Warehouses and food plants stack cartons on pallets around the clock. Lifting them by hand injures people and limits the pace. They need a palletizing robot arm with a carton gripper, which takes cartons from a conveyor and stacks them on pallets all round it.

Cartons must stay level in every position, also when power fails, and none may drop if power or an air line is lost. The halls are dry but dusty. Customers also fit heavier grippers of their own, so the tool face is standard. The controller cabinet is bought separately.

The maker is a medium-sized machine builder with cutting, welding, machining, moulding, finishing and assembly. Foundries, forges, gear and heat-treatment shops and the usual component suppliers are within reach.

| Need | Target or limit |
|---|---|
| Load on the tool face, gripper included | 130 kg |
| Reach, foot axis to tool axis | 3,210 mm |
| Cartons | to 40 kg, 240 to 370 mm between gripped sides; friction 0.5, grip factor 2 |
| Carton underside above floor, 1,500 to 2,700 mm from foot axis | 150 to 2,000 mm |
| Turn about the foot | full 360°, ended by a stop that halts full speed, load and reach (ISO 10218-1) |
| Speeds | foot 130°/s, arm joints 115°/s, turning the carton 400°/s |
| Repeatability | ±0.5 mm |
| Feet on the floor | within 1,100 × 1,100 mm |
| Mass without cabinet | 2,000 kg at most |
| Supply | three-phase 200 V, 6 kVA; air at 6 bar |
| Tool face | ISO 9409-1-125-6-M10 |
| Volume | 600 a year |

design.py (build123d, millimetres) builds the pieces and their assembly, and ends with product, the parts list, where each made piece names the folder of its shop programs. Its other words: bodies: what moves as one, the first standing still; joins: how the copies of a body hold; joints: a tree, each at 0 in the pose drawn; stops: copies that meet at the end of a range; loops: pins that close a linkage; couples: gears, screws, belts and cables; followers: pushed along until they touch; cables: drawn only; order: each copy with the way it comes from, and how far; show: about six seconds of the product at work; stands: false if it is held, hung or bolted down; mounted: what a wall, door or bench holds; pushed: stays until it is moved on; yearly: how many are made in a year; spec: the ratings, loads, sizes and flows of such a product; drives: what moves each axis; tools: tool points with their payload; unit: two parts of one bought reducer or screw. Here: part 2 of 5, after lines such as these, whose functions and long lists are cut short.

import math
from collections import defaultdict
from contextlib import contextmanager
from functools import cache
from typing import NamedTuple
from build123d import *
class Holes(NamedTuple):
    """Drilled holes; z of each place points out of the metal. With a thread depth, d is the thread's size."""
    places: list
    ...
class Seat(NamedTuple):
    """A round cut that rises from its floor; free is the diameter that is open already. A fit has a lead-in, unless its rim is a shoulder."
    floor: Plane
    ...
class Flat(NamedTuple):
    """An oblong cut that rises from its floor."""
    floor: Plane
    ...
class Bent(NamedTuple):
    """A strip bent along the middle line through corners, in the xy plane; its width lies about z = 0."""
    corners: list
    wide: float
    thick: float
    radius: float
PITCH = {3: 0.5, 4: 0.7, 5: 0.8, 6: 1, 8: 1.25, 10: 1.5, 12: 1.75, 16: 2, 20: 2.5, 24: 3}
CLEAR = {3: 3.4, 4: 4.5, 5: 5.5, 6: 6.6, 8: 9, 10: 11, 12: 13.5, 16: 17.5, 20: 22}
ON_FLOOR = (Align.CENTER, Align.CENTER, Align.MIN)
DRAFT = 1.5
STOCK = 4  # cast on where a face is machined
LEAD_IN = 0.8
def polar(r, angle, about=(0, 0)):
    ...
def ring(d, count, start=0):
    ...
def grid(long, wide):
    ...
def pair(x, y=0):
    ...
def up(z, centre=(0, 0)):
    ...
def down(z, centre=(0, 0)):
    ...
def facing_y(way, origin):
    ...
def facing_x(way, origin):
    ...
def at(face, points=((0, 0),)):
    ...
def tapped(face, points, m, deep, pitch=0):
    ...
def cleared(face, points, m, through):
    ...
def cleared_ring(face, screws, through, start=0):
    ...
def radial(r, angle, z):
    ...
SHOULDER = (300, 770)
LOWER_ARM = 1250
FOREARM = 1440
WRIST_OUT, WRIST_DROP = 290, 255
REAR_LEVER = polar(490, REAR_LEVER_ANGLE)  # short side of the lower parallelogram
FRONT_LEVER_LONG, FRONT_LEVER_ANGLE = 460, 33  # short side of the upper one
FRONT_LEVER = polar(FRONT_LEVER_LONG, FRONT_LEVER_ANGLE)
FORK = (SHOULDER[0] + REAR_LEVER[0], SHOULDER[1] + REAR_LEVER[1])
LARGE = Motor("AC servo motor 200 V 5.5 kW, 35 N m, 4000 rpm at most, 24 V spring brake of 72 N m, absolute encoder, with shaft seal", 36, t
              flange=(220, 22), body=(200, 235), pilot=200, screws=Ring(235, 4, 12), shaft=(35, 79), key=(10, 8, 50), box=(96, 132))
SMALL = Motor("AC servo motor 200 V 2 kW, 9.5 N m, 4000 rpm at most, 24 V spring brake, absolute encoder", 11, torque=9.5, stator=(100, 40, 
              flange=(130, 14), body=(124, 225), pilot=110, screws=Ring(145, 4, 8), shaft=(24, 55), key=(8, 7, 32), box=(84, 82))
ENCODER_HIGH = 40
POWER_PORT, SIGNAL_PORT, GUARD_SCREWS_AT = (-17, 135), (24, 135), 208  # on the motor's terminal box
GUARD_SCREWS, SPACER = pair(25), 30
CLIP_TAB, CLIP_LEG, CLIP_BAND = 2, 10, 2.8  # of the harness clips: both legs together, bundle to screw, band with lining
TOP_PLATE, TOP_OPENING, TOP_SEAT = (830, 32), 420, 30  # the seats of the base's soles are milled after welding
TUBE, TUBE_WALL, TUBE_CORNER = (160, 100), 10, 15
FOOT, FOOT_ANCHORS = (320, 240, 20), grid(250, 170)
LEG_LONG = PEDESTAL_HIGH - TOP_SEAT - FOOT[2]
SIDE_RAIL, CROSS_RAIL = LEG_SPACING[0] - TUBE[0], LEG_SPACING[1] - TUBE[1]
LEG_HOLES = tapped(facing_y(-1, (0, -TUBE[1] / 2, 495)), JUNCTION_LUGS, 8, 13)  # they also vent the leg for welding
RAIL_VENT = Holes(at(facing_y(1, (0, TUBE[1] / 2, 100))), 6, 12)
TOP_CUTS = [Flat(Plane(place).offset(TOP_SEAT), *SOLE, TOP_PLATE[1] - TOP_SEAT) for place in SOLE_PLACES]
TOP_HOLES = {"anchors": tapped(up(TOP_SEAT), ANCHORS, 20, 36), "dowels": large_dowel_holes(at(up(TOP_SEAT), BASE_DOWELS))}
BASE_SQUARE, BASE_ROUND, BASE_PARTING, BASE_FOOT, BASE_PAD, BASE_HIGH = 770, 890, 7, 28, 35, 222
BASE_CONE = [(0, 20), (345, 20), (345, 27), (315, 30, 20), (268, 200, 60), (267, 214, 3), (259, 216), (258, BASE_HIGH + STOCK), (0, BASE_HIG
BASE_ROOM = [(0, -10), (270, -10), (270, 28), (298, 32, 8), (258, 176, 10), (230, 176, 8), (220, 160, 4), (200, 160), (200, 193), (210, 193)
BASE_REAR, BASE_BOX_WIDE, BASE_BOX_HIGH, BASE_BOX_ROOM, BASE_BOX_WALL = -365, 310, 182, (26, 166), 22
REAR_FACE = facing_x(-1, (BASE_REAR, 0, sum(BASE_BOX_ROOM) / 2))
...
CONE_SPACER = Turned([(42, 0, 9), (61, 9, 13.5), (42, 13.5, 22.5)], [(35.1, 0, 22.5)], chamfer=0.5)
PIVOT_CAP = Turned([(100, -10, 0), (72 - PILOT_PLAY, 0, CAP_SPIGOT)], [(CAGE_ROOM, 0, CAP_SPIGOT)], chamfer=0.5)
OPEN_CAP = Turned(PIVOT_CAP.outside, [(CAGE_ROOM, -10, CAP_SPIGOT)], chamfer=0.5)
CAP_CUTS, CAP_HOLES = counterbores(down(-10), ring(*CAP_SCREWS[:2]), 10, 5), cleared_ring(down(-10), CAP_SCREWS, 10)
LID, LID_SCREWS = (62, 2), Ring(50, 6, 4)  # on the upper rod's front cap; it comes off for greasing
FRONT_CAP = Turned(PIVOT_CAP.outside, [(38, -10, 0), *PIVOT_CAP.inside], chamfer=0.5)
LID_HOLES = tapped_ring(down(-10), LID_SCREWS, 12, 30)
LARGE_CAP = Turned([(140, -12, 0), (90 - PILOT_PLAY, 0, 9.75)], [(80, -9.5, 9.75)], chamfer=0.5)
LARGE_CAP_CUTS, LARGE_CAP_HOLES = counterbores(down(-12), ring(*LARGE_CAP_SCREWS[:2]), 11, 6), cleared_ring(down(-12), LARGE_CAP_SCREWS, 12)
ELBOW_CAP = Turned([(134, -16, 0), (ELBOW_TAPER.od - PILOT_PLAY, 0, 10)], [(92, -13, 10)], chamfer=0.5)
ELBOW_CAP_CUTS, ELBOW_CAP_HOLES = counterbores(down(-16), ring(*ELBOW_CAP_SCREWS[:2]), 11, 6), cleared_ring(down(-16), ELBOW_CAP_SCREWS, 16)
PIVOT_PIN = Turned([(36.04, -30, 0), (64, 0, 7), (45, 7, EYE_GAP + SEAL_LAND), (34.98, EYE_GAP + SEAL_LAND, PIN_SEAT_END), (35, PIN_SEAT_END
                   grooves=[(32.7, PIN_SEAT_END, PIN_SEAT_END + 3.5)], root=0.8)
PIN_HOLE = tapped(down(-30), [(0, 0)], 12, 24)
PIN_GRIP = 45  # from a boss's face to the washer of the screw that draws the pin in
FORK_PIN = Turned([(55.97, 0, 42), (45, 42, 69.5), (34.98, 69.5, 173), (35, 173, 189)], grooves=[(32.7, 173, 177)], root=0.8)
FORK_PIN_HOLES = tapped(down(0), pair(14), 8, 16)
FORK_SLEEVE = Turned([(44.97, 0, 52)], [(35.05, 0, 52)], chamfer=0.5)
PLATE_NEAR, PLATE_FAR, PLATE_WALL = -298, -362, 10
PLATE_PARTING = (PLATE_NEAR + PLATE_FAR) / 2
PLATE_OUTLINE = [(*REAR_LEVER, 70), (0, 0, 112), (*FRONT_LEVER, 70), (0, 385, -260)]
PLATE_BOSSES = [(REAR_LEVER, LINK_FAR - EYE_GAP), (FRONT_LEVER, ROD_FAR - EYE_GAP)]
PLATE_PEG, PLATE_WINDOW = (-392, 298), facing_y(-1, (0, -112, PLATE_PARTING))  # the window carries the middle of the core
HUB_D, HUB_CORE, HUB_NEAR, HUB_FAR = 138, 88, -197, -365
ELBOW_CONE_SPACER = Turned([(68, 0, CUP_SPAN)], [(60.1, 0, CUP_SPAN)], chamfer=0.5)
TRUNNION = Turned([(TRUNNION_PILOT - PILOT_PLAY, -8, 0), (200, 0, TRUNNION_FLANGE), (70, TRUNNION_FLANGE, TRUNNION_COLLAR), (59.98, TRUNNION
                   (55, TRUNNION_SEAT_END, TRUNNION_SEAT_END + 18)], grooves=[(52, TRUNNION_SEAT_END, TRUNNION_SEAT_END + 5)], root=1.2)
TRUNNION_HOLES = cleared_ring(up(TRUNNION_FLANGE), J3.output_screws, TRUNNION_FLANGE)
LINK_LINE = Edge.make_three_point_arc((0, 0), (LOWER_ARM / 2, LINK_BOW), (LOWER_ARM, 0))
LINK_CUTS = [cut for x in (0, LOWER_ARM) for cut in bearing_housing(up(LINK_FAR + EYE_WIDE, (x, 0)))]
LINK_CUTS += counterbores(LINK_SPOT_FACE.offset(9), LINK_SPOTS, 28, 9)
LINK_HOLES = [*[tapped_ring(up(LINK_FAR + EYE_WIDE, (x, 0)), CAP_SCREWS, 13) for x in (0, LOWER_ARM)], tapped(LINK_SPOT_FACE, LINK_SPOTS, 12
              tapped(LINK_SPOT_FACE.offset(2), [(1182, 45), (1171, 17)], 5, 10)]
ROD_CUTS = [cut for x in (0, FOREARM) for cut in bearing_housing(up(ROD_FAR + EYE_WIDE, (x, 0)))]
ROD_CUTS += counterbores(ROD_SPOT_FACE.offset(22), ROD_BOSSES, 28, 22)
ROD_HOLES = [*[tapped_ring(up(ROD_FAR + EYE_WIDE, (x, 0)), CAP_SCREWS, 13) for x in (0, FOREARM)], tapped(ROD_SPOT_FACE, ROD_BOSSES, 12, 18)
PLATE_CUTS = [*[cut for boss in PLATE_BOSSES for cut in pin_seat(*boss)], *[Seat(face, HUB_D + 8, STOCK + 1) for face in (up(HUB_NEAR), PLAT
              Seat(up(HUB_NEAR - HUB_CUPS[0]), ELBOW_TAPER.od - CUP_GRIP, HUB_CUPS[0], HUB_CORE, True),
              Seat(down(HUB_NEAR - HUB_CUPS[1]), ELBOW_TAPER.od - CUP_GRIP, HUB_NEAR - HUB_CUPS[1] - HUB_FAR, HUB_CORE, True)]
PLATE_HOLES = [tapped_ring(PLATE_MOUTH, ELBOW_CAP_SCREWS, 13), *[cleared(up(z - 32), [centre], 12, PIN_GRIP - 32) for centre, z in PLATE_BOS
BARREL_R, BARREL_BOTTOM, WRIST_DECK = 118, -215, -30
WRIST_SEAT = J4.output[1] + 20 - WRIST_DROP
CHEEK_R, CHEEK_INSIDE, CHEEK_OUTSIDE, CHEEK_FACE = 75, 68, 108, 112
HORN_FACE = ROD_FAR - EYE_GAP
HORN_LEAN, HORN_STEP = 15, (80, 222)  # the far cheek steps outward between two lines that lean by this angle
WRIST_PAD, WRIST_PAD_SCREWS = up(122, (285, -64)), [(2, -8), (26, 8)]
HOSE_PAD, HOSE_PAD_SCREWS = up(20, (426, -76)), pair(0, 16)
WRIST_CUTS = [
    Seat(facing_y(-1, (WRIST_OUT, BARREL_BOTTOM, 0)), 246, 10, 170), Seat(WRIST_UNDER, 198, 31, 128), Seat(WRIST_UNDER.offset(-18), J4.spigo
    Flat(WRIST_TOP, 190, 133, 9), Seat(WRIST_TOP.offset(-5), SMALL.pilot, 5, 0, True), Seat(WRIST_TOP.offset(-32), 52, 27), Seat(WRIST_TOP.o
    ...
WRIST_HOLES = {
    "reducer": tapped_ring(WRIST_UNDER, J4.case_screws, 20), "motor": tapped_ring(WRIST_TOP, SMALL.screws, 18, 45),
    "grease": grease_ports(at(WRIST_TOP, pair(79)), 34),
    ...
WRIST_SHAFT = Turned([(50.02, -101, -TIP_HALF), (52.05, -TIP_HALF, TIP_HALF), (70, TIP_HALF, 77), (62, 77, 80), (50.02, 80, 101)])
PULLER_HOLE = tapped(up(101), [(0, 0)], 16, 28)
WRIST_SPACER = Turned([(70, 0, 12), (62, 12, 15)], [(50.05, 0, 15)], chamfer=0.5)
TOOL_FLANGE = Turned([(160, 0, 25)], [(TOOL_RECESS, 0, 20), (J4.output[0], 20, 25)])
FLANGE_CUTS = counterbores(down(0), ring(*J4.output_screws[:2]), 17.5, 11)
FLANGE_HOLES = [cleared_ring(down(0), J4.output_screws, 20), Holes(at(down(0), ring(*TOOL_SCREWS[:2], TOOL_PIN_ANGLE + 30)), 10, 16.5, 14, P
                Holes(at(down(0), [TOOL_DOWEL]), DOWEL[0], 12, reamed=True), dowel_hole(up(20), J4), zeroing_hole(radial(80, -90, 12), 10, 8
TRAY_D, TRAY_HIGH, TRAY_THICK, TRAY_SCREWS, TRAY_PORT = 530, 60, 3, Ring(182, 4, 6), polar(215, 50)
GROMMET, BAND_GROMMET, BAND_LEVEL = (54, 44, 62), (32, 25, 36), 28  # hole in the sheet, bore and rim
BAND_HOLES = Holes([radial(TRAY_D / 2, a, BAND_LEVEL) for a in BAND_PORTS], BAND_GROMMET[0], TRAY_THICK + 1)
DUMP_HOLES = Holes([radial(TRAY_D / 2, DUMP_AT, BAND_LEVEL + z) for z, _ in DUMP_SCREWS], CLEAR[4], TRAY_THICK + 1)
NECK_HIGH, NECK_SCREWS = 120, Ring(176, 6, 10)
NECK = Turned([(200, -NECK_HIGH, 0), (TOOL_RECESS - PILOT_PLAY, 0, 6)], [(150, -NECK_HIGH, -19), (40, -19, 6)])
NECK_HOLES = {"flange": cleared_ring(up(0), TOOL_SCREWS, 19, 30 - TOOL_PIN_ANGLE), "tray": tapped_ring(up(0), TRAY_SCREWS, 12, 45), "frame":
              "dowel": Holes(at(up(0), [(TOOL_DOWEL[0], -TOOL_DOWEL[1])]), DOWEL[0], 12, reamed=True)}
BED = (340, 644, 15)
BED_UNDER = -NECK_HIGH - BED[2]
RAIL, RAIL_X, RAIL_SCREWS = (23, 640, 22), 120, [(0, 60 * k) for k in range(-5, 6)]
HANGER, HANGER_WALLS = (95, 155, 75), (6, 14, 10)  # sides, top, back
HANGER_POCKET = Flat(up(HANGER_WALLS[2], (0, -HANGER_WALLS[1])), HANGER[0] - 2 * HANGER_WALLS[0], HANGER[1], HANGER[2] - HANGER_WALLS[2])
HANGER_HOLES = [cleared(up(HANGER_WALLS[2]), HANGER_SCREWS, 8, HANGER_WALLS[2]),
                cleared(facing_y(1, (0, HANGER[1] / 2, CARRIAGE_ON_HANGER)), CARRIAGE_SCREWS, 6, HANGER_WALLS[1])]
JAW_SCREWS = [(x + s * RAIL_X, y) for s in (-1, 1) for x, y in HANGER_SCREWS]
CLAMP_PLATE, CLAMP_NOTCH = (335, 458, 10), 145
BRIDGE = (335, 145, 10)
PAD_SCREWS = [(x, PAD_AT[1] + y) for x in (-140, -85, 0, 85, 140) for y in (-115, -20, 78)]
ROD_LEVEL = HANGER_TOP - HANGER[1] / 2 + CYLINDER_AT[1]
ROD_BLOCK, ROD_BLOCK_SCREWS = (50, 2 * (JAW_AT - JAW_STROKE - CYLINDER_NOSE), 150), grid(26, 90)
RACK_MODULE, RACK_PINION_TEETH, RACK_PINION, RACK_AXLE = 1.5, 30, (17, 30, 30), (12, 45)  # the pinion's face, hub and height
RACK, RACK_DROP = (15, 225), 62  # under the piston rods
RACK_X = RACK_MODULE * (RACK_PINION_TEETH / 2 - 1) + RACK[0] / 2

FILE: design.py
RACK_GUIDE, RACK_GUIDE_SCREWS = (90, 100, 48), pair(0, 33)
RACK_GUIDE_UNDER = BED_UNDER - ROD_BLOCK[2] - RACK_GUIDE[2]
RACK_POCKET = Seat(up(RACK_GUIDE[2] - RACK_PINION[2] - 1), 50, RACK_PINION[2] + 1)
RACK_AXLE_HOLE = Holes(at(down(0)), RACK_AXLE[0], 19, reamed=True)
RACK_GUIDE_HOLES = [cleared(up(RACK_GUIDE[2]), RACK_GUIDE_SCREWS, 8, RACK_GUIDE[2]), RACK_AXLE_HOLE,
                    Holes(at(facing_y(1, (0, RACK_GUIDE[1] / 2, ROD_LEVEL - RACK_DROP - RACK_GUIDE_UNDER)), pair(RACK_X)), RACK[0] + 0.5, RACK_GUIDE[1] + 1)]
ROD_BLOCK_HOLES = [tapped(up(0), ROD_BLOCK_SCREWS, 10, 24), tapped(down(-ROD_BLOCK[2]), RACK_GUIDE_SCREWS, 8, 15),
                   *[tapped(facing_y(s, (0, s * ROD_BLOCK[1] / 2, ROD_LEVEL - BED_UNDER)), [(0, 0)], 20, 44, 1.5) for s in (-1, 1)]]
END_PLATE, END_SCREWS = (340, 85, 10), [(x, 10) for x in (-70, 0)]
END_FACES = [Rot(0, 0, turn) * facing_y(-1, (0, -BED[1] / 2, BED_UNDER + BED[2] / 2 - 10)).location for turn in (0, 180)]
TERMINAL_BOX, TERMINAL_AT, TERMINAL_LUGS = (120, 80, 55), (88, 0), pair(68)
REGULATOR_AT, REGULATOR_LUGS = (-135, 5), pair(0, 30)
VALVE_BRACKET, VALVE_FOOT, VALVE_FOOT_SCREWS = Bent([(50, 1.5), (0, 1.5), (0, 68)], 150, 3, 3), (-20, -297), pair(50)
VALVE_HIGH, VALVE_SCREWS = 50, [(-11, -13), (11, -13)]
SENSOR, SENSOR_FACE, SENSOR_SCREWS = (50, 130, 26), facing_x(1, (BED[0] / 2, -80, BED_UNDER + BED[2] / 2)), pair(14)
SENSOR_LENS = facing_y(-1, (0, -114, 11)).location * Rot(30, 0, 0)  # it looks down and inward, between the pads
BED_HOLES = {
    "neck": cleared_ring(down(BED_UNDER), NECK_SCREWS, BED[2]), "block": cleared(down(BED_UNDER), ROD_BLOCK_SCREWS, 10, BED[2]),
    "rails": tapped(down(BED_UNDER), [(s * RAIL_X, y) for s in (-1, 1) for _, y in RAIL_SCREWS], 6, BED[2] + 2),
    "clips": tapped(down(BED_UNDER), [(-42, 215), (-42, -120)], 6, BED[2] + 2),  # for the far jaw's tubes
    "ends": Holes([face * Pos(p) for face in END_FACES for p in END_SCREWS], 8, 22, 18, PITCH[8]),
    "valve": tapped(up(-NECK_HIGH, (VALVE_FOOT[0], VALVE_FOOT[1] + 32)), VALVE_FOOT_SCREWS, 6, BED[2] + 2), "sensor": tapped(SENSOR_FACE, SENSOR_SCREWS, 4, 11),
}


# ================================================================ Shared features
def belt(wheels, grow=0):
    """The outline of a belt run anticlockwise round wheels (x, y, r); a negative r makes a hollow."""
    runs = []
    for (ax, ay, ar), (bx, by, br) in zip(wheels, wheels[1:] + wheels[:1]):
        out = math.degrees(math.atan2(by - ay, bx - ax) - math.acos((ar - br) / math.hypot(bx - ax, by - ay)))
        runs.append(Edge.make_line(polar(ar + grow, out, (ax, ay)), polar(br + grow, out, (bx, by))))
    arcs = [Edge.make_tangent_arc(a @ 1, a % 1, b @ 0) for a, b in zip(runs, runs[1:] + runs[:1])]
    return Face(Wire([edge for both in zip(runs, arcs) for edge in both]))


def outline(corners, radius=0):
    """A polygon through corners (x, y) or (x, y, own radius)."""
    face = Face(Wire.make_polygon([c[:2] for c in corners]))
    for corner in corners:
        if r := corner[2] if len(corner) > 2 else radius:
            face = face.fillet_2d(r, [face.vertices().sort_by_distance((*corner[:2], 0))[0]])
    return face


def oblong(long, wide, centre=(0, 0), radius=8):
    return Pos(centre) * outline(grid(long, wide), radius)


def oval(long, wide, centre=(0, 0)):
    return Pos(centre) * belt([(x, 0, wide / 2) for x, _ in pair((long - wide) / 2)])


def disc(d, centre=(0, 0)):
    return Pos(centre) * Face(Wire.make_circle(d / 2))


def bowed(arc, wide):
    with BuildSketch() as slot:
        SlotArc(arc, wide)
    return slot.face()


def prism(face, z0, z1):
    return Solid.extrude(Pos(0, 0, z0) * face, (0, 0, z1 - z0))


def drafted(face, z0, z1, edge=0):
    """A prism that narrows by the draft from z0 to z1, with the edge at z1 rounded."""
    face = face if face.normal_at().Z > 0 else -face
    with BuildPart() as body:
        extrude(face, amount=abs(z1 - z0), taper=DRAFT)
        if edge:
            fillet(body.faces().sort_by(lambda end: abs(end.center().Z))[-1].edges(), edge)
    return Pos(0, 0, z0) * (body.solid() if body.solid().center().Z * (z1 - z0) > 0 else body.solid().mirror(Plane.XY))


def slab(face, z0, z1, edge=0, parting=0):
    """A body that is drafted both ways from the parting."""
    return drafted(face, parting, z0, edge).fuse(drafted(face, parting, z1, edge))


def spun(corners, about=Plane.XY):
    """Corners (r, z) or (r, z, radius), revolved about the plane's z."""
    return about.location * Solid.revolve(Plane.XZ * outline(corners), 360, Axis.Z)


def rod(d, z0, z1, place=Location()):
    return place * Solid.make_cylinder(d / 2, z1 - z0, Plane.XY.offset(z0))


def hexagon(flats, turn=0):
    return outline(ring(flats / math.cos(math.pi / 6), 6, turn))


def hole_shape(holes):
    r = (holes.d - holes.pitch) / 2
    mouth = [(holes.d / 2, 0), (holes.d / 2, -holes.thread), (r, -holes.thread)] if holes.thread else [(r, 0)]
    if holes.sink:
        mouth = [(holes.sink / 2, 0), (r, r - holes.sink / 2)]
    return spun([(0, 0), *mouth, (r, -holes.depth), (0, -holes.depth - 0.6 * r)])


def cut_shape(cut):
    if isinstance(cut, Flat):
        return cut.floor.location * prism(oblong(cut.long, cut.wide, radius=cut.corner), 0, cut.high)
    r = cut.d / 2
    rim = [(r, cut.high - LEAD_IN), (r + LEAD_IN + 0.2, cut.high + 0.2), (0, cut.high + 0.2)] if cut.fit and not cut.shoulder else [(r, cut.high), (0, cut.high)]
    return spun([(0, 0), (r, 0), *rim], cut.floor)


def mill(cuts):
    """Takes faces, seats and pockets out of the piece that is being built."""
    if cuts:
        add([cut_shape(cut) for cut in cuts], mode=Mode.SUBTRACT)


def drill(*patterns):
    """Takes patterns of holes out of the piece that is being built."""
    add([place * shape for holes in patterns for shape in [hole_shape(holes)] for place in holes.places], mode=Mode.SUBTRACT)


def stepped(steps, chamfer_size, side=1, blind=(False, False)):
    """Corners (r, z) along steps, with those that stand out chamfered; side is -1 in a bore."""
    corners = []
    for k, (d, z0, z1) in enumerate(steps):
        for end, z, way, other in ((0, z0, 1, k - 1), (1, z1, -1, k + 1)):
            proud = side * (d - steps[other][0]) > 3 * chamfer_size if 0 <= other < len(steps) else not blind[end]
            corners += [(d / 2 - side * chamfer_size, z), (d / 2, z + way * chamfer_size)][::way] if proud else [(d / 2, z)]
    return corners


def bore_line(shape):
    blind = shape.inside[0][1] > shape.outside[0][1], shape.inside[-1][2] < shape.outside[-1][2]
    return stepped(shape.inside, shape.chamfer, -1, blind)


def roots(shape):
    """The inside corners (r, z) of the shoulders that are high enough for a radius."""
    return [(min(a[0], b[0]) / 2, a[2]) for a, b in zip(shape.outside, shape.outside[1:]) if shape.root and abs(a[0] - b[0]) > 8]


def turned(shape, cuts=(), holes=()):
    with BuildPart() as piece:
        with BuildSketch(Plane.XZ):
            line = stepped(shape.outside, shape.chamfer)
            add(outline([(0, line[0][1]), *[(*corner, shape.root if corner in roots(shape) else 0) for corner in line], (0, line[-1][1])]))
            if shape.inside:
                line = bore_line(shape)
                Polygon((0, line[0][1]), *line, (0, line[-1][1]), align=None, mode=Mode.SUBTRACT)
            for d, z0, z1 in shape.grooves:
                with Locations((d / 2, z0)):
                    Rectangle(d, z1 - z0, align=(Align.MIN, Align.MIN), mode=Mode.SUBTRACT)
        revolve(axis=Axis.Z)
        mill(cuts)
        if holes:
            drill(*holes)
    return piece.part


def plate(face, thick, *openings, holes=()):
    """Sheet on z = 0 with cut openings (points, diameter), and holes that are drilled afterwards."""
    with BuildPart() as piece:
        with BuildSketch():
            add(face)
            for points, d in openings:
                with Locations(*points):
                    Circle(d / 2, mode=Mode.SUBTRACT)
        extrude(amount=thick)
        if holes:
            drill(*holes)
    return piece.part


def bent(strip, *holes):
    with BuildPart() as piece:
        with BuildLine() as middle:
            FilletPolyline(*strip.corners, radius=strip.radius + strip.thick / 2)
        path = middle.wire()
        with BuildSketch(Plane(path @ 0, (0, 0, 1), path % 0)):
            Rectangle(strip.wide, strip.thick)
        sweep(path=path)
        drill(*holes)
    return piece.part


# ================================================================ Pedestal
def box_tube(long, holes):
    with BuildPart() as tube:
        with BuildSketch():
            RectangleRounded(*TUBE, TUBE_CORNER)
            RectangleRounded(TUBE[0] - 2 * TUBE_WALL, TUBE[1] - 2 * TUBE_WALL, TUBE_CORNER - TUBE_WALL, mode=Mode.SUBTRACT)
        extrude(amount=long)
        drill(holes)
    return tube.part


def make_pedestal_leg():
    return box_tube(LEG_LONG, LEG_HOLES)


def make_pedestal_side_rail():
    return box_tube(SIDE_RAIL, RAIL_VENT)


def make_pedestal_cross_rail():
    return box_tube(CROSS_RAIL, RAIL_VENT)


def top_blank():
    return plate(oblong(TOP_PLATE[0], TOP_PLATE[0]), TOP_PLATE[1], ([(0, 0)], TOP_OPENING))


def make_pedestal_top():
    with BuildPart() as top:
        add(top_blank())
        mill(TOP_CUTS)
        drill(*TOP_HOLES.values())
    return top.part


def make_pedestal_foot():
    return plate(oblong(*FOOT[:2], radius=15), FOOT[2], (FOOT_ANCHORS, CLEAR[20]))


# ================================================================ Base
def mirrored(half):
    """The corners of a plan that is symmetric about the x axis."""
    return [(x, -y, *r) for x, y, *r in half] + half[::-1]


@cache
def base_skin():
    with BuildSketch() as foot:
        Circle(BASE_ROUND / 2)
        Rectangle(BASE_SQUARE, BASE_SQUARE, mode=Mode.INTERSECT)
        split(bisect_by=Plane.YZ.offset(BASE_REAR + 1))
        fillet(foot.vertices(), 40)
    sole = outline([(125, 360), (125, 300), (300, 125), (360, 125), (360, 250), (312, 312), (250, 360)], 25)
    pad = belt([(232, 328, 34), (268, 268, 40), (328, 232, 34), (284, 284, 36)])
    half, rear = BASE_BOX_WIDE / 2, BASE_REAR - 6
    with BuildPart() as skin:
        add(drafted(foot.face(), BASE_PARTING, BASE_FOOT, 6))
        with PolarLocations(0, 4):
            add(drafted(sole, BASE_PARTING, -STOCK))
            add(drafted(pad, BASE_FOOT - 8, BASE_PAD + 2, 3))
        add(spun(BASE_CONE))
        add(drafted(outline(mirrored([(rear, half), (-280, half, 120), (-120, 230)]), 12), BASE_PARTING, BASE_BOX_HIGH, 5))  # cable box
        add(drafted(outline([(BASE_REAR + 1, 70), (-340, 70), (-318, half - 11), (BASE_REAR + 1, half - 11)], 8), BASE_BOX_HIGH - 6, 212, 3))  # its raised corner, outside the dog's path
        add(drafted(oblong(PANEL_BOX_WIDE, 220, (0, PANEL_FACE.origin.Y + 6 - 110), 12), BASE_PARTING, BASE_BOX_HIGH, 5))  # connector box
        add(drafted(outline(mirrored(TOWER), 20), BASE_PARTING, TOWER_HIGH, 6))
    return skin.part


@cache
def base_room():
    """Behind the tower and the connector box the cone's wall stays, with a window into each."""
    (floor, roof), lintel = BASE_BOX_ROOM, STOP_FLOOR.origin.Z - 20
    cone = spun([(0, 0), (323, 0), (268, 200), (0, 200)])
    with BuildPart() as room:
        add(prism(Face(outline(mirrored(TOWER), 30).outer_wire().offset_2d(-TOWER_WALL)), floor, lintel))
        add(PANEL_FACE.location * prism(oblong(PANEL_BOX_WIDE - 36, roof - floor, radius=15), -200, -BASE_BOX_WALL))
        add([cone, rod(22, -40, 3, EARTH_FACE.location)], mode=Mode.SUBTRACT)
        add(REAR_FACE.location * prism(oblong(BASE_BOX_WIDE - 34, roof - floor, radius=15), -160, -BASE_BOX_WALL) - rod(490, 0, 200))
        add(spun(BASE_ROOM))
        add([radial(0, angle, (floor + lintel) / 2) * prism(oblong(wide, lintel - floor, radius=15), 230, 330) for angle, wide in ((0, 146), (90, 200))])
        add([face.location * prism(oblong(*window, radius=15), -40, 20) for face, window in ((REAR_FACE, REAR_WINDOW), (PANEL_FACE, PANEL_WINDOW))])
        add(TOWER_FRONT.location * prism(oval(*OVAL_HOLE), -30, 20))
        add(prism(oblong(*CLIP_SHELF, (15, CLIP_FACE.origin.Y + CLIP_SHELF[1] / 2 - 9), 10), BASE_PARTING, floor), mode=Mode.SUBTRACT)
    return room.part


def make_base():
    with BuildPart() as base:
        add(base_skin())
        add(base_room(), mode=Mode.SUBTRACT)
        mill(BASE_CUTS)
        drill(*BASE_HOLES.values())
    return base.part


def make_rear_cover():
    return plate(oblong(*REAR_COVER[:2], radius=5), REAR_COVER[2], (REAR_SCREWS, CLEAR[6]))


POWER_PORTS = [PANEL_PORTS["power A"], PANEL_PORTS["power B"]]
PANEL_HOLES = {port: tapped(up(PANEL[2]), [PANEL_PORTS[port]], d, PANEL[2] + 3, 1.5) for port, d in (("signal", 25), ("user", 25), ("air", 20))}
PANEL_HOLES["power"] = tapped(up(PANEL[2]), [(x + dx, y + dy) for x, y in POWER_PORTS for dx, dy in POWER_SCREWS], 4, PANEL[2] + 2)


def make_connector_panel():
    with BuildPart() as panel:
        with BuildSketch():
            RectangleRounded(*PANEL[:2], 8)
            with Locations(*PANEL_SCREWS):
                Circle(CLEAR[6] / 2, mode=Mode.SUBTRACT)
            with Locations(*POWER_PORTS):
                RectangleRounded(*POWER_CUTOUT, 3, mode=Mode.SUBTRACT)
        extrude(amount=PANEL[2])
        drill(*PANEL_HOLES.values())
    return panel.part


SWITCH_HOLES = tapped(up(SWITCH_BRACKET_THICK, SWITCH_AT), SWITCH_SCREWS, 5, SWITCH_BRACKET_THICK + 2)
SWITCH_BRACKET_HOLES = [SWITCH_HOLES, cleared(up(SWITCH_BRACKET_THICK), TOWER_SCREWS, 12, SWITCH_BRACKET_THICK)]
STRETCH_HOLES = Holes(at(up(STRETCH_LEG[1]), STRETCH_SCREWS), 7, STRETCH_LEG[1] + 1)  # wide, so that the ears bear first


def make_switch_bracket():
    return plate(outline(mirrored(SWITCH_BRACKET), 6), SWITCH_BRACKET_THICK, holes=SWITCH_BRACKET_HOLES)


def make_stop_slide():
    with BuildPart() as slide:
        Box(*SLIDE, align=ON_FLOOR)
        mill(SLIDE_CUTS)
    return slide.part


def make_stretch_link():
    """Each end of the window has a nose, which shares the slide's push between both legs."""
    inner, end = STRETCH_WINDOW[0] / 2, STRETCH_WINDOW[1] / 2
    outer, ear, shoulder = inner + STRETCH_LEG[0], STRETCH_HEAD[0] / 2, end + SLIDE_PLAY / 2
    rim, window = [(outer, shoulder, 3), (ear, shoulder, 3), (ear, end + STRETCH_HEAD[1], 20)], [(inner, end + 6, 3), (9, end)]
    rim, window = [outline(mirrored([(-x, *rest) for x, *rest in quarter] + quarter[::-1])) for quarter in (rim, window)]
    return plate(rim - window, STRETCH_LEG[1], holes=[STRETCH_HOLES])

@cache
def dog_skin():
    half, (wide, tip) = DOG_LONG / 2, DOG_TONGUE
    root = wide / 2 + (tip - DOG_HIGH) * math.tan(math.radians(DRAFT))
    side = [(half + 10, -10), (half + 10, DOG_HIGH - 36), (half - 12, DOG_HIGH, 6), (root, DOG_HIGH, 18), (wide / 2, tip, 3)]
    with BuildSketch() as plan:
        Circle(DOG_RADII[1])
        Circle(DOG_RADII[0], mode=Mode.SUBTRACT)
        Rectangle(2 * DOG_R, DOG_LONG, align=(Align.MIN, Align.CENTER), mode=Mode.INTERSECT)
        fillet(plan.vertices(), 10)
    with BuildPart() as skin:
        add(drafted(plan.face(), -STOCK, tip + 1))
        add(Plane.YZ.location * prism(outline(side + [(-y, *rest) for y, *rest in side[::-1]]), 0, 2 * DOG_R), mode=Mode.INTERSECT)
    return skin.part


def make_swivel_dog():
    with BuildPart() as dog:
        add(dog_skin())
        mill(DOG_CUTS)
        drill(DOG_HOLES, *DOG_REAMED)
    return dog.part


# ================================================================ Swivel frame
def in_plan(face, y0, y1):
    """An upright prism whose top and bottom are drafted away from the parting."""
    return (UPRIGHT.location * prism(face, y0 - 1, y1 + 1)) & slab(outline([(-600, y0), (600, y0), (600, y1), (-600, y1)]), -360, 360)


@cache
def frame_skin():
    motor = (SWIVEL_MOTOR[0], -SWIVEL_MOTOR[1])
    root = TABLE_TOP - 15
    wall = [(100, root + 10, 12), (338, root + 16, 12), (*SHOULDER, 169), (128, 680, 40)]
    drum = [(200, root + 12, 12), (334, root + 18, 12), (*SHOULDER, DRUM_R)]
    tower = [(-240, root + 10, 12), (-57, root + 10, 12), (-85, 860, 40), (*FORK, 73), (-190, 935, 55), (-222, 830, 40)]
    with BuildPart() as skin:
        add(slab(belt(tower), *FORK_FACES, 5))
        add(drafted(oblong(172, 476, (-150, 635), 22), FORK_FACES[0] - 1, -12, 8), mode=Mode.SUBTRACT)
        add(drafted(belt([(-205, 925, 20), (-88, 925, 20), (*FORK, 55)]), FORK_FACES[0] - 1, FORK_SEATS[0] - STOCK, 6), mode=Mode.SUBTRACT)
        add(drafted(belt([(-222, 595, 18), (-80, 595, 18), (-87, 860, 24), (*FORK, 58), (-190, 935, 40), (-222, 830, 25)]), FORK_FACES[1] + 1, 2, 6), mode=Mode.SUBTRACT)
        add(drafted(outline([(-110, 1030), (-50, 1013), (-45, 1040), (-104, 1062)], 6), FORK_GAP[0], FORK_FACES[0] + 6, 3))  # catches the arm if its buffer is gone
        add(slab(belt(wall), DRUM_FAR + 4, WALL_NEAR, 8))
        add(slab(belt(drum), DRUM_FAR, 12, 6))
        add(drafted(belt([(128, 618, 20), (365, 618, 20), (*SHOULDER, 153)]), WALL_NEAR + 1, SHOULDER_MOTOR + STOCK, 6), mode=Mode.SUBTRACT)
        add(drafted(belt([(272, 414, 16), (362, 558, 16), (272, 558, 16)]), WALL_NEAR + 1, 74, 6), mode=Mode.SUBTRACT)
        add(drafted(outline([(440, 590), (548, 628), (564, 685), (480, 697)], 8), 0, DRUM_FAR + 2, 4))  # front stop of the lower arm
        add(drafted(oblong(190, 48, (35, 868)), 0, DRUM_FAR + 8, 4))  # bridge from tower to drum
        add(REAR_LANDING * drafted(outline([(-50, 0), (30, 0), (30, 24), (10, 90), (-50, 50)], 4), 0, DRUM_FAR + 2, 3))  # rear stop of the lower arm
        add(slab(outline([(-246, 590), (-372, 608), (-338, 890), (-246, 890)], 14), -40, 10, 5))  # transport bracket
        add(drafted(oblong(172, 216, (164, 484), 14), 0, BATTERY_FACE.origin.Z + 1, 6))  # battery box
        add(drafted(oblong(98, 144, tuple(BATTERY_FACE.origin)[:2], 12), BATTERY_FACE.origin.Z + 2, BATTERY_FACE.origin.Z - BATTERY_DEEP + 2, 3), mode=Mode.SUBTRACT)
        add(in_plan(disc(2 * TABLE_R), TABLE_UNDER - 20, TABLE_TOP + 5))
        add(rod(720, 250, TABLE_UNDER - STOCK, UPRIGHT.location), mode=Mode.SUBTRACT)
        add(rod(500, FRAME_SKIRT - STOCK, TABLE_UNDER, UPRIGHT.location))
        add(drafted(oblong(230, 66, (-8, 349), 10), 280, 328, 4))  # tapped pads on the table's rim
        add(drafted(oblong(160, 36, (-26, 354)), 329, 323, 2), mode=Mode.SUBTRACT)
        add(drafted(oblong(62, 66, (-228, 350), 14), 180, 242, 4))
        add(drafted(oblong(76, 14, (140, 372), 5), 268, 306, 2))  # ledge beside the near pad
        add(in_plan(belt([(0, 0, GEAR_CASE_R), (*motor, 106)]), root, DECK + 10))  # gear case
        add(in_plan(belt([(-13, 0, GEAR_CASE_R - 8), (*motor, 111)]), 480, 506))  # rib round it
        add(in_plan(outline([(motor[0] - 112, motor[1] - 112, 30), (motor[0] + 112, motor[1] - 112, 30), (motor[0] + 120, 0), (motor[0] - 120, 0)]), DECK - 40, DECK + 11))
        add(GEAR_ROOM_NIPPLE.location * drafted(disc(22), -16, 0, 1.5))
        add(STAY_FACE.location * drafted(oblong(60, 60), -20, 2))
    return skin.part


@cache
def frame_rooms():
    """The gear room with the grooves under the table, the hollow of the wall, the shoulder's room and the fork's gap"""
    motor = (SWIVEL_MOTOR[0], -SWIVEL_MOTOR[1])
    with BuildPart() as gears:
        for r0, r1 in ((198, 236), (251, 302)):
            add(spun([(r0, 270), (r1, 270), (r1, 366, 8), (r0, 366, 8)], UPRIGHT))
        with Locations(UPRIGHT):
            with PolarLocations(250, 8, 22.5):
                with Locations((0, 0, 350)):
                    Box(120, 16, 60, mode=Mode.SUBTRACT)  # ribs
        add([UPRIGHT.location * radial(0, a, 289) * prism(oblong(64, 38, radius=5), 225, 260) for a in range(0, 360, 45)])  # notches in the skirt
        add(prism(outline([(-165, TABLE_UNDER - STOCK), (165, TABLE_UNDER - STOCK), (165, TABLE_TOP), (-165, TABLE_TOP)]), 258, TABLE_R), mode=Mode.SUBTRACT)  # solid over the dog
        add(spun([(0, 270), (140, 270), (140, 532, 12), (54, 532, 8), (54, 480), (34, 480), (34, 570), (0, 570)], UPRIGHT))
        add(rod(30, -38, 0, FRAME_HOLES["swivel motor"].places[0]), mode=Mode.SUBTRACT)  # keeps this screw's hole blind
        add(UPRIGHT.location * prism(belt([(motor[0] * 0.7, motor[1] * 0.7, 66), (*motor, 86)]), 395, DECK - 34))
        add(rod(150, -40, 20, DECK_FACE.location))
    with BuildPart() as hollow:
        add(prism(outline([(106, 400), (334, 400), (398, 640), (106, 690)], 10), -90, 60))
        add(prism(oblong(130, 176, (171, 488), 10), 40, BATTERY_FACE.origin.Z - BATTERY_DEEP - 18))
        add([rod(312, 370, DECK + 4, UPRIGHT.location), rod(2 * DRUM_R - 8, -100, 12, Pos(SHOULDER)), rod(326, 0, 70, Pos(SHOULDER))], mode=Mode.SUBTRACT)
        add(rod(80, DRUM_FAR - 5, -80, Pos(245, 470)))
        add(Plane((382, 470, 0), (*polar(1, 70), 0), (*polar(1, -20), 0)).location * prism(oval(78, 52), -40, 20))
    shoulder = spun([(0, 38), (154, 38, 10), (154, REDUCER_SEAT - STOCK), (200, REDUCER_SEAT - STOCK), (201.5, DRUM_FAR - 5), (0, DRUM_FAR - 5)], up(0, SHOULDER))
    gap = prism(outline([(-280, FORK_FLOOR), (-15, FORK_FLOOR), (-15, 1090), (-280, 1090)]), *FORK_GAP)
    return gears.part, hollow.part, shoulder, gap


def make_swivel_frame():
    with BuildPart() as frame:
        add(frame_skin())
        for room in frame_rooms():
            add(room, mode=Mode.SUBTRACT)
        mill(FRAME_CUTS)
        drill(*FRAME_HOLES.values())
    return frame.part


def tooth_gaps(teeth, z0, z1, module=GEAR_MODULE):
    """The gaps of an involute spur gear, 20 degrees, with a tooth on +x."""
    pitch = module * teeth / 2
    base, root, tip = pitch * math.cos(math.radians(20)), pitch - 1.25 * module, pitch + 1.1 * module

    def flank(r, side):
        involute = [math.tan(a) - a for a in (math.acos(min(base / r, 1)), math.radians(20))]
        return polar(r, side * math.degrees((math.pi * module / 2 + BACKLASH) / 2 / pitch + involute[0] - involute[1]))

    radii = [root + (tip - root) * k / 6 for k in range(7)]
    with BuildSketch() as gap:
        with BuildLine():
            for side in (-1, 1):
                Spline(*[flank(r, side) for r in radii])
            for r in (root, tip):
                Line(flank(r, -1), flank(r, 1))
        make_face()
    one = prism(gap.face(), z0, z1)
    return [Rot(0, 0, 360 * (k + 0.5) / teeth) * one for k in range(teeth)]


def make_centre_gear():
    with BuildPart() as gear:
        add(turned(CENTRE_GEAR, holes=[GEAR_HOLES]))
        fillet(gear.edges().sort_by_distance((0, CENTRE_GEAR.outside[0][0] / 2, CENTRE_GEAR.outside[0][2]))[0], HUB_FILLET)
        add(tooth_gaps(GEAR_TEETH, *CENTRE_GEAR.outside[1][1:]), mode=Mode.SUBTRACT)
    return gear.part


def keyway(motor, z0, z1):
    deep = motor.shaft[0] / 2 + KEYWAY_OVER
    return prism(oblong(deep, motor.key[0], (deep / 2, 0), 0), z0, z1)


def make_swivel_pinion():
    with BuildPart() as pinion:
        add(turned(PINION))
        fillet(pinion.edges().sort_by_distance((0, PINION.outside[1][0] / 2, PINION.outside[1][1]))[0], HUB_FILLET)
        add(tooth_gaps(PINION_TEETH, *PINION.outside[0][1:]), mode=Mode.SUBTRACT)
        add(keyway(LARGE, *PINION.inside[0][1:]), mode=Mode.SUBTRACT)
    return pinion.part


def make_pinion_washer():
    return plate(disc(PINION_WASHER[0]), PINION_WASHER[1], ([(0, 0)], CLEAR[8]))


def make_cable_sleeve():
    return turned(SLEEVE)


def make_sleeve_retainer():
    return plate(disc(RETAINER[0]), RETAINER[2], ([(0, 0)], RETAINER[1]), (ring(*RETAINER_SCREWS[:2]), CLEAR[6]))


def make_harness_stay():
    return bent(STAY, cleared(facing_y(1, (0, STAY.thick, -STAY_SHIFT)), STAY_SCREWS, 6, STAY.thick), *STAY_HOLES.values())


def make_battery_cover():
    return plate(oblong(*BATTERY_COVER[:2]), BATTERY_COVER[2], (BATTERY_SCREWS, CLEAR[6]))


def make_backup_board():
    return plate(oblong(*BOARD[:2], radius=0), BOARD[2], (BOARD_SCREWS, 3.2))


# ================================================================ Lower arm
@cache
def arm_skin():
    def stop_pad(centre, radius, angles):
        return bowed(Edge.make_three_point_arc(*[polar(radius, a, centre) for a in angles]), 52)

    with BuildPart() as skin:
        add(slab(belt(ARM_OUTLINE), ARM_FAR, ARM_NEAR, 10, ARM_PARTING))
        add(drafted(stop_pad((0, 0), SHOULDER_STOP[0], (-42, -20, 2)), ARM_NEAR - 5, STOP_FACE + 2, 2))
        add(drafted(stop_pad(ARM_HEAD, ELBOW_STOP[0] - 5, (114, 122, 130)), ARM_NEAR - 5, STOP_FACE + 2, 2))
        add(RATING_PAD.location * drafted(oblong(250, 56), -7, 2))
        add(drafted(belt([(302, 14, 15), (306, -52, 15)]), ARM_NEAR - 5, ARM_NEAR + 3, 2))
        add(drafted(disc(348), ARM_FAR + 5, ARM_FAR - 1 - STOCK))
        add(MAST_FACE.location * drafted(oblong(96, 72), -7, STOCK))
        add(slab(belt([(*EAR, 34), (-95, -160, 55)]), ARM_PARTING - 16, ARM_PARTING + 16, 5, ARM_PARTING))  # lifting ear
        add(spun([(0, -20), (17, -20), (16, 0), (17, 20), (0, 20)], up(ARM_PARTING, EAR)), mode=Mode.SUBTRACT)
    return skin.part


@cache
def arm_room():
    with BuildPart() as room:
        add(slab(belt(ARM_OUTLINE, -ARM_WALL), ARM_FAR + ARM_WALL, ARM_NEAR - ARM_WALL, 8, ARM_PARTING))
        for centre, r, pad in (((0, 0), 280, SHOULDER_SPOT / 2 + 3), (ARM_HEAD, 250, TRUNNION_SPOT / 2 + 3)):  # the wall thickens toward both hubs
            add(spun([(0, ARM_NEAR), (r + 70, ARM_NEAR), (r, ARM_HUB_WALL + 6), (pad + 15, ARM_HUB_WALL + 6), (pad, ARM_HUB_WALL - STOCK), (0, ARM_HUB_WALL - STOCK)], up(0, centre)), mode=Mode.SUBTRACT)
        add(spun([(0, ARM_FAR), (195, ARM_FAR), (170, ARM_FAR + 18), (0, ARM_FAR + 18)]), mode=Mode.SUBTRACT)  # rim for the hub cover's screws
        for centre, near, far in (((0, 0), 150, SHOULDER_SPOT + 12), (ARM_HEAD, TRUNNION_PILOT - 2 * STOCK, TRUNNION_SPOT + 10)):
            add(rod(near, ARM_PARTING, ARM_NEAR + 10, Pos(centre)))
            add(rod(far, ARM_FAR - 10, ARM_PARTING, Pos(centre)))
        add(prism(oval(*OVAL_HOLE, ARM_OVAL), ARM_PARTING, ARM_NEAR + 10))
        add(prism(oval(150, 60, HARNESS_EXIT), ARM_FAR - 10, ARM_PARTING))
        add(facing_y(-1, (160, -200, ARM_PARTING)).location * prism(oval(88, 44), -10, 25))
    return room.part


def make_lower_arm():
    with BuildPart() as arm:
        add(arm_skin())
        add(arm_room(), mode=Mode.SUBTRACT)
        mill(ARM_CUTS)
        drill(*ARM_HOLES.values())
    return arm.part


def make_stop_block():
    with BuildPart() as block:
        Box(*STOP_BLOCK, align=ON_FLOOR)
        drill(*STOP_HOLES)
    return block.part


def make_oval_cover():
    return plate(oval(*OVAL[:2]), OVAL[2], (OVAL_SCREWS, CLEAR[5]))


def make_hub_cover():
    return plate(disc(HUB_COVER[0]), HUB_COVER[2], ([(0, 0)], HUB_COVER[1]), (ring(*HUB_SCREWS[:2]), CLEAR[6]))


MAST_TOP = facing_y(1, (0, MAST.corners[-1][1] + MAST.thick / 2, 0))
MAST_HOLES = tapped(MAST_TOP, [(x, -20) for x in MAST_CLIPS], 6, MAST.thick + 2)


def make_harness_mast():
    return bent(MAST, cleared(facing_y(1, (0, MAST.thick, 0)), MAST_SCREWS, 8, MAST.thick), MAST_HOLES)


def make_trunnion():
    return turned(TRUNNION, holes=[TRUNNION_HOLES])


# ================================================================ Forearm
def forearm_beam(rows, wall=0):
    """A loft through rounded sections that are widest at the parting."""
    slope, sections = math.tan(math.radians(2 * DRAFT)), []
    for x, half, near, corner in rows:
        h, z1, z0, r = half - wall, near - wall, FOREARM_FAR + wall, corner - wall
        side = [(h + z0 * slope, z0, r), (h, 0), (h - z1 * slope, z1, r)]
        sections.append(Plane.YZ.offset(x) * outline(side + [(-c[0], *c[1:]) for c in side[::-1]]).outer_wire())
    return Solid.make_loft(sections)


@cache
def forearm_skin():
    with BuildPart() as skin:
        add(forearm_beam(FOREARM_ROWS))
        add(spun([(0, DRUM_FAR - STOCK), (ELBOW_R - 3, DRUM_FAR - STOCK), (ELBOW_R, 0), (ELBOW_R - 3, ELBOW_MOTOR + STOCK, 32), (0, ELBOW_MOTOR + STOCK)], Plane.XY.rotated((0, 0, 180))))
        add(slab(disc(2 * TIP_R, TIP), -TIP_HALF - STOCK, TIP_HALF + STOCK, 6))
        add(drafted(outline([(90, -112), (121, -196), (150, -190), (200, -112)], 10), 0, DRUM_FAR + 4, 5))  # stop lugs
        add(OPEN_LANDING * drafted(outline([(-60, 0), (-110, -76), (24, -24), (30, 0)], 6), 0, DRUM_FAR + 2, 3))
        add(ROD_STOP * drafted(outline([(-30, 0), (-40, -120), (-16, -120), (30, -30), (30, 0)], 5), ROD_STOP_ROOT, DRUM_FAR - 2, 2))
        add(Pos(FOREARM_LUG) * slab(outline([(-48, -60), (48, -60), (34, 30), (-34, 30)], 10), -10, 10, 3))
        for pad, size in ((LOOP_PAD, (62, 68)), (COUPLER_PAD, (96, 96)), (GUIDE_PAD, (196, 76))):
            add(pad.location * drafted(oblong(*size), -14, STOCK))
    return skin.part


@cache
def forearm_rooms():
    """The hollow of the beam, the elbow's grease room and the cored bore of the tip"""
    with BuildPart() as beam:
        add(forearm_beam(FOREARM_ROWS, FOREARM_WALL))
        add([rod(2 * ELBOW_R, -120, 120), rod(2 * TIP_R - 6, -120, 120, Pos(TIP))], mode=Mode.SUBTRACT)
        add([prism(oval(*OVAL_HOLE, centre), FOREARM_FAR - 10, 0) for centre in FOREARM_OVALS])
    drum = spun([(0, 66), (155, 66, 14), (155, 14, 10), (120, 8), (120, REDUCER_SEAT - STOCK), (164, REDUCER_SEAT - STOCK), (165.5, DRUM_FAR - 10), (0, DRUM_FAR - 10)])
    return beam.part, drum, rod(42, -TIP_HALF - 10, TIP_HALF + 10, Pos(TIP))


def make_forearm():
    with BuildPart() as forearm:
        add(forearm_skin())
        for room in forearm_rooms():
            add(room, mode=Mode.SUBTRACT)
        mill(FOREARM_CUTS)
        drill(*FOREARM_HOLES.values())
    return forearm.part


def clip_place(clip):
    """A clip's screw, beside its bundle; the bundle runs along the place's y."""
    d, x, y, heading = clip
    return Pos(x, y) * Rot(0, 0, heading - 90) * Pos(d / 2 + CLIP_LEG, 0)


def clip_holes(clips):
    return Holes([Pos(0, 0, BRACKET_THICK) * clip_place(clip) for clip in clips], 6, BRACKET_THICK + 5, BRACKET_THICK + 2, PITCH[6])


def cable_bracket(corners, screws, m, clips):
    return plate(outline(corners, 6), BRACKET_THICK, (screws, CLEAR[m]), holes=[clip_holes(clips)])


def make_loop_bracket():
    return cable_bracket(LOOP_BRACKET, LOOP_SCREWS, 8, LOOP_CLIPS)


def make_coupler_bracket():
    return cable_bracket(COUPLER_BRACKET, COUPLER_SCREWS, 6, COUPLER_CLIPS)


def make_guide_bracket():
    return cable_bracket(GUIDE_BRACKET, GUIDE_SCREWS, 6, GUIDE_CLIPS)


def make_wrist_bracket():
    return cable_bracket(WRIST_BRACKET, WRIST_PAD_SCREWS, 6, WRIST_CLIPS)


def make_hose_guide():
    return cable_bracket(HOSE_GUIDE, HOSE_PAD_SCREWS, 6, HOSE_CLIPS)


# ================================================================ Levelling links
def eye_cores(long, far):
    return [rod(52, far - 10, far + EYE_WIDE + 10, Pos(x, 0)) for x in (0, long)]


@cache
def link_skin():
    middle = LINK_FAR + EYE_WIDE / 2
    with BuildPart() as skin:
        add(slab(bowed(LINK_LINE, LINK_DEEP), middle - LINK_WIDE / 2, middle + LINK_WIDE / 2, 4, middle))
        add([slab(disc(2 * LINK_EYE, (x, 0)), LINK_FAR - STOCK, LINK_FAR + EYE_WIDE + STOCK, 3, middle) for x in (0, LOWER_ARM)])
        for (start, end), wide, side, floor in [(span, LINK_DEEP - 22, 1, 11) for span in LINK_POCKETS] + [(LINK_CHANNEL, LINK_CHANNEL_WIDE, -1, -1)]:
            with BuildSketch(mode=Mode.PRIVATE) as pocket:
                trace(LINK_LINE.trim(start - 0.02, end + 0.02), wide)
                fillet(pocket.vertices(), 12)
            add(drafted(pocket.face(), middle + side * (LINK_WIDE / 2 + 1), middle + floor, 6), mode=Mode.SUBTRACT)
    return skin.part


def make_rear_link():
    with BuildPart() as link:
        add(link_skin())
        add(eye_cores(LOWER_ARM, LINK_FAR), mode=Mode.SUBTRACT)
        mill(LINK_CUTS)
        drill(*LINK_HOLES)
    return link.part


@cache
def rod_skin():
    middle, bay = ROD_FAR + EYE_WIDE / 2, FOREARM / ROD_BAYS
    with BuildSketch() as side:
        add(oval(FOREARM + ROD_DEEP, ROD_DEEP, (FOREARM / 2, 0)))
        with Locations((0, 0), (FOREARM, 0)):
            Circle(ROD_EYE - 3)
        fillet([v for v in side.vertices() if abs(v.Y) > 1], 80)
    with BuildPart() as skin:
        add(slab(side.face(), middle - ROD_WIDE / 2, middle + ROD_WIDE / 2, 3, middle))
        add([slab(disc(2 * ROD_EYE, (x, 0)), ROD_FAR - STOCK, ROD_FAR + EYE_WIDE + STOCK, 3, middle) for x in (0, FOREARM)])
        for k in range(ROD_BAYS):
            x0, x1 = max(k * bay + 16, 70), min((k + 1) * bay - 16, FOREARM - 70)
            pocket = oblong(x1 - x0, ROD_DEEP - 18, ((x0 + x1) / 2, 0), 12)
            add([drafted(pocket, middle + s * (ROD_WIDE / 2 + 1), middle + s * 6, 5) for s in (-1, 1)], mode=Mode.SUBTRACT)
    return skin.part


def make_upper_rod():
    with BuildPart() as link:
        add(rod_skin())
        add(eye_cores(FOREARM, ROD_FAR), mode=Mode.SUBTRACT)
        mill(ROD_CUTS)
        drill(*ROD_HOLES)
    return link.part


@cache
def plate_skin():
    with BuildPart() as skin:
        add(slab(belt(PLATE_OUTLINE), PLATE_FAR, PLATE_NEAR, 5, PLATE_PARTING))
        add(slab(disc(HUB_D), HUB_FAR - STOCK, HUB_NEAR + STOCK, 0, PLATE_PARTING))
        add([spun([(0, PLATE_PARTING), (59, PLATE_PARTING), (48, z + STOCK, 5), (0, z + STOCK)], up(0, centre)) for centre, z in PLATE_BOSSES])
        fillet([edge for edge in skin.edges().filter_by_position(Axis.Z, PLATE_NEAR - 0.1, PLATE_NEAR + 0.1) if edge.is_closed], 6)
        add(slab(oblong(16, 50, PLATE_PEG, 5), PLATE_PARTING - 6, PLATE_NEAR - 6, 2, PLATE_PARTING))
    return skin.part


@cache
def plate_rooms():
    """The hollow of the box, which opens into those of both bosses and by a window below, and the cored bore of the hub."""
    z0, z1 = PLATE_FAR + PLATE_WALL, PLATE_NEAR - PLATE_WALL
    with BuildSketch() as plan:
        add(belt(PLATE_OUTLINE, -PLATE_WALL))
        add([disc(HUB_D - 4, centre) for centre in ((0, 0), REAR_LEVER, FRONT_LEVER)], mode=Mode.SUBTRACT)
        add([Pos(x, y) * Rot(0, 0, math.degrees(math.atan2(y, x))) * oblong(140, 170, (20, 0), 0) for (x, y), _ in PLATE_BOSSES], mode=Mode.SUBTRACT)
        fillet([v for v in plan.vertices() if math.hypot(v.X, v.Y) > FRONT_LEVER_LONG - 60], 8)
    with BuildPart() as hollow:
        add(prism(plan.face(), z0, z1))
        fillet(hollow.edges().filter_by(Plane.XY), 5)
        for (x, y), z in PLATE_BOSSES:
            add(spun([(0, PLATE_FAR - 10), (42, PLATE_FAR - 10), (37, z - PIN_GRIP - STOCK, 8), (0, z - PIN_GRIP - STOCK)], up(0, (x, y))))
            add(Pos(x, y) * radial(0, math.degrees(math.atan2(y, x)), PLATE_PARTING) * rod(28, -80, 0))
        add(PLATE_WINDOW.location * prism(oval(50, 28), -25, 15))
    return hollow.part, rod(HUB_CORE, HUB_FAR - 10, HUB_NEAR + 10)


def make_elbow_plate():
    with BuildPart() as lever:
        add(plate_skin())
        add(plate_rooms(), mode=Mode.SUBTRACT)
        mill(PLATE_CUTS)
        drill(*PLATE_HOLES)
    return lever.part


def make_pivot_pin():
    return turned(PIVOT_PIN, holes=[PIN_HOLE])


def make_pivot_spacer():
    return turned(PIVOT_SPACER)


def make_cone_spacer():
    return turned(CONE_SPACER)


def make_elbow_cone_spacer():
    return turned(ELBOW_CONE_SPACER)

def make_pivot_cap():
    return turned(PIVOT_CAP, CAP_CUTS, [CAP_HOLES])


def make_open_cap():
    return turned(OPEN_CAP, CAP_CUTS, [CAP_HOLES])


def make_front_cap():
    return turned(FRONT_CAP, CAP_CUTS, [CAP_HOLES, LID_HOLES])


def make_cap_lid():
    return plate(disc(LID[0]), LID[1], (ring(*LID_SCREWS[:2], 30), CLEAR[LID_SCREWS.m]))


def make_large_cap():
    return turned(LARGE_CAP, LARGE_CAP_CUTS, [LARGE_CAP_HOLES])


def make_elbow_cap():
    return turned(ELBOW_CAP, ELBOW_CAP_CUTS, [ELBOW_CAP_HOLES])


def make_fork_pin():
    return turned(FORK_PIN, holes=[FORK_PIN_HOLES])


def make_fork_sleeve():
    return turned(FORK_SLEEVE)


def make_pin_keeper():
    return plate(outline(ring(KEEPER[0] / math.cos(math.pi / 6), 6, 90), 6), KEEPER[1], holes=KEEPER_HOLES)


KEEPER_HOLES = [cleared_ring(up(KEEPER[1]), KEEPER_SCREWS, KEEPER[1], 90), cleared(up(KEEPER[1]), pair(14), 8, KEEPER[1])]


# ================================================================ Wrist
@cache
def wrist_skin():
    cheek = [(0, 0, CHEEK_R), (262, -160, 30), (262, -58, 30)]
    horn = [(0, 0, CHEEK_R - 2), (262, -120, 30), (385, -75, 30), (*FRONT_LEVER, 57), (120, 240, -125)]
    inner = [(-300, -CHEEK_INSIDE), (HORN_STEP[0], -CHEEK_INSIDE, 20), (HORN_STEP[1], HORN_FACE - 1, 20), (500, HORN_FACE - 1)]
    outer = [(500, HORN_FACE - 36), (HORN_STEP[1] - 4, HORN_FACE - 36, 30), (HORN_STEP[0], 2 - CHEEK_OUTSIDE, 10), (-300, 2 - CHEEK_OUTSIDE)]
    step = Rot(0, 0, -HORN_LEAN) * Plane.YZ.location * prism(outline(inner + outer), -200, 600)
    with BuildPart() as skin:
        add(slab(belt(cheek), -CHEEK_OUTSIDE, CHEEK_OUTSIDE, 6))
        add(prism(outline([(-100, -100), (20, -100), (75, -62), (100, -98, 15), (180, -136), (300, -136), (300, 100), (-100, 100)]), -CHEEK_INSIDE, CHEEK_INSIDE), mode=Mode.SUBTRACT)
        add(drafted(belt(horn), 0, -220) & step)
        add(slab(disc(142), -CHEEK_FACE - STOCK, CHEEK_FACE + STOCK) - prism(disc(160), -CHEEK_OUTSIDE + 15, CHEEK_OUTSIDE - 15))
        add(slab(disc(84, FRONT_LEVER), HORN_FACE - PIN_GRIP - 2, HORN_FACE + STOCK, 3, HORN_FACE - 20))
        add(in_plan(disc(2 * BARREL_R, (WRIST_OUT, 0)), BARREL_BOTTOM - 6, WRIST_DECK + 6))
        add(WRIST_PAD.location * drafted(oblong(76, 40), -25, STOCK))
        add(slab(oblong(50, 64, (415, -76)), -20, 20 + 2, 1.5))  # lug of the hose guide
    return skin.part


def wrist_rooms():
    """The grease room over the reducer, the cored bores of the cheeks and the horn, and the hole in the web."""
    grease = spun([(0, -60), (96, -60, 12), (96, -152, 8), (67, -158), (67, WRIST_SEAT - STOCK), (94, WRIST_SEAT - STOCK), (94, BARREL_BOTTOM - 15), (0, BARREL_BOTTOM - 15)],
                  facing_y(1, (WRIST_OUT, 0, 0)))
    return [grease, rod(80, -CHEEK_FACE - 10, CHEEK_FACE + 10), rod(26, HORN_FACE - 26, HORN_FACE + 10, Pos(FRONT_LEVER)), rod(44, -160, -80, facing_y(1, (132, 0, 0)).location)]


def make_wrist_housing():
    with BuildPart() as wrist:
        add(wrist_skin())
        add(wrist_rooms(), mode=Mode.SUBTRACT)
        mill(WRIST_CUTS)
        drill(*WRIST_HOLES.values())
    return wrist.part


def make_wrist_shaft():
    return turned(WRIST_SHAFT, holes=[PULLER_HOLE])


def make_wrist_spacer():
    return turned(WRIST_SPACER)


def make_tool_flange():
    return turned(TOOL_FLANGE, FLANGE_CUTS, FLANGE_HOLES)


# ================================================================ Motor guards; y runs along the motor from its flange
GUARD_TOP = LARGE.body[1] + ENCODER_HIGH + 12
GUARD_ROOF = LARGE.body[0] / 2 + SPACER + 1
SHOULDER_GUARD = Bent([(-LARGE.box[1] - 1, 170), (-LARGE.box[1] - 1, GUARD_TOP), (GUARD_ROOF, GUARD_TOP), (GUARD_ROOF, 60)], 140, 2, 3)
ELBOW_GUARD = Bent([(-LARGE.body[0] / 2 - 1, 185), (-LARGE.body[0] / 2 - 1, GUARD_TOP), (LARGE.body[0] / 2 + 1, GUARD_TOP), (LARGE.body[0] / 2 + 1, 185)], 136, 2, 3)
WRIST_GUARD = Bent([(-SMALL.box[1] - 1, 170), (-SMALL.box[1] - 1, GUARD_TOP - 8), (56, GUARD_TOP - 8)], 104, 2, 3)


def guard(strip, sides):
    legs = {-1: strip.corners[0][0], 1: strip.corners[-1][0]}
    return bent(strip, *[cleared(Plane((legs[s] + s * strip.thick / 2, GUARD_SCREWS_AT, 0), (0, 0, 1), (s, 0, 0)), GUARD_SCREWS, 6, strip.thick) for s in sides])


def make_shoulder_guard():
    return guard(SHOULDER_GUARD, (-1, 1))


def make_elbow_guard():
    return guard(ELBOW_GUARD, (-1, 1))


def make_wrist_guard():
    return guard(WRIST_GUARD, (-1,))


# ================================================================ Gripper
def make_gripper_neck():
    return turned(NECK, holes=NECK_HOLES.values())


def make_tray_floor():
    return plate(disc(TRAY_D - 2 * TRAY_THICK), TRAY_THICK, ([(0, 0)], 162), (ring(*TRAY_SCREWS[:2], 45), CLEAR[6]), ([TRAY_PORT], GROMMET[0]))


TRAY_SEAM = 0.1  # degrees left open for the weld


def make_tray_band():
    with BuildPart() as band:
        with BuildSketch(Plane.XZ):
            with Locations((TRAY_D / 2, 0)):
                Rectangle(TRAY_THICK, TRAY_HIGH, align=(Align.MAX, Align.MIN))
        revolve(axis=Axis.Z, revolution_arc=360 - TRAY_SEAM)
        drill(BAND_HOLES, DUMP_HOLES)
    return band.part


def make_gripper_bed():
    with BuildPart() as bed:
        with BuildSketch(up(BED_UNDER)):
            RectangleRounded(*BED[:2], 3)
        extrude(amount=BED[2])
        drill(*BED_HOLES.values())
    return bed.part


END_HOLES = [tapped(up(END_PLATE[2], TERMINAL_AT), TERMINAL_LUGS, 4, 12), tapped(up(END_PLATE[2], REGULATOR_AT), REGULATOR_LUGS, 4, 12)]


def make_end_plate():
    return plate(oblong(*END_PLATE[:2], radius=5), END_PLATE[2], (END_SCREWS, CLEAR[8]), holes=END_HOLES)


def make_rod_block():
    with BuildPart() as block:
        Box(*ROD_BLOCK, align=(Align.CENTER, Align.CENTER, Align.MAX))
        drill(*ROD_BLOCK_HOLES)
    return block.part


def make_rack_guide():
    with BuildPart() as guide:
        Box(*RACK_GUIDE, align=ON_FLOOR)
        mill([RACK_POCKET])
        drill(*RACK_GUIDE_HOLES)
    return guide.part


def make_hanger():
    with BuildPart() as hanger:
        Box(*HANGER, align=ON_FLOOR)
        mill([HANGER_POCKET])
        drill(*HANGER_HOLES)
    return hanger.part


def make_clamp_plate():
    half, top, notch = CLAMP_PLATE[0] / 2, HANGER[1] / 2, CLAMP_NOTCH / 2
    side = [(half, top - CLAMP_PLATE[1]), (half, top - 2), (notch, top - 2), (notch, -top)]
    return plate(outline(side + [(-x, y) for x, y in side[::-1]], 5), CLAMP_PLATE[2], (JAW_SCREWS, CLEAR[8]), holes=[CLAMP_HOLES])


CLAMP_HOLES = tapped(down(0), [(x, -y) for x, y in PAD_SCREWS], 5, CLAMP_PLATE[2] + 2)
BRIDGE_HOLES = tapped(up(BRIDGE[2]), JAW_SCREWS, 8, BRIDGE[2] + 3)
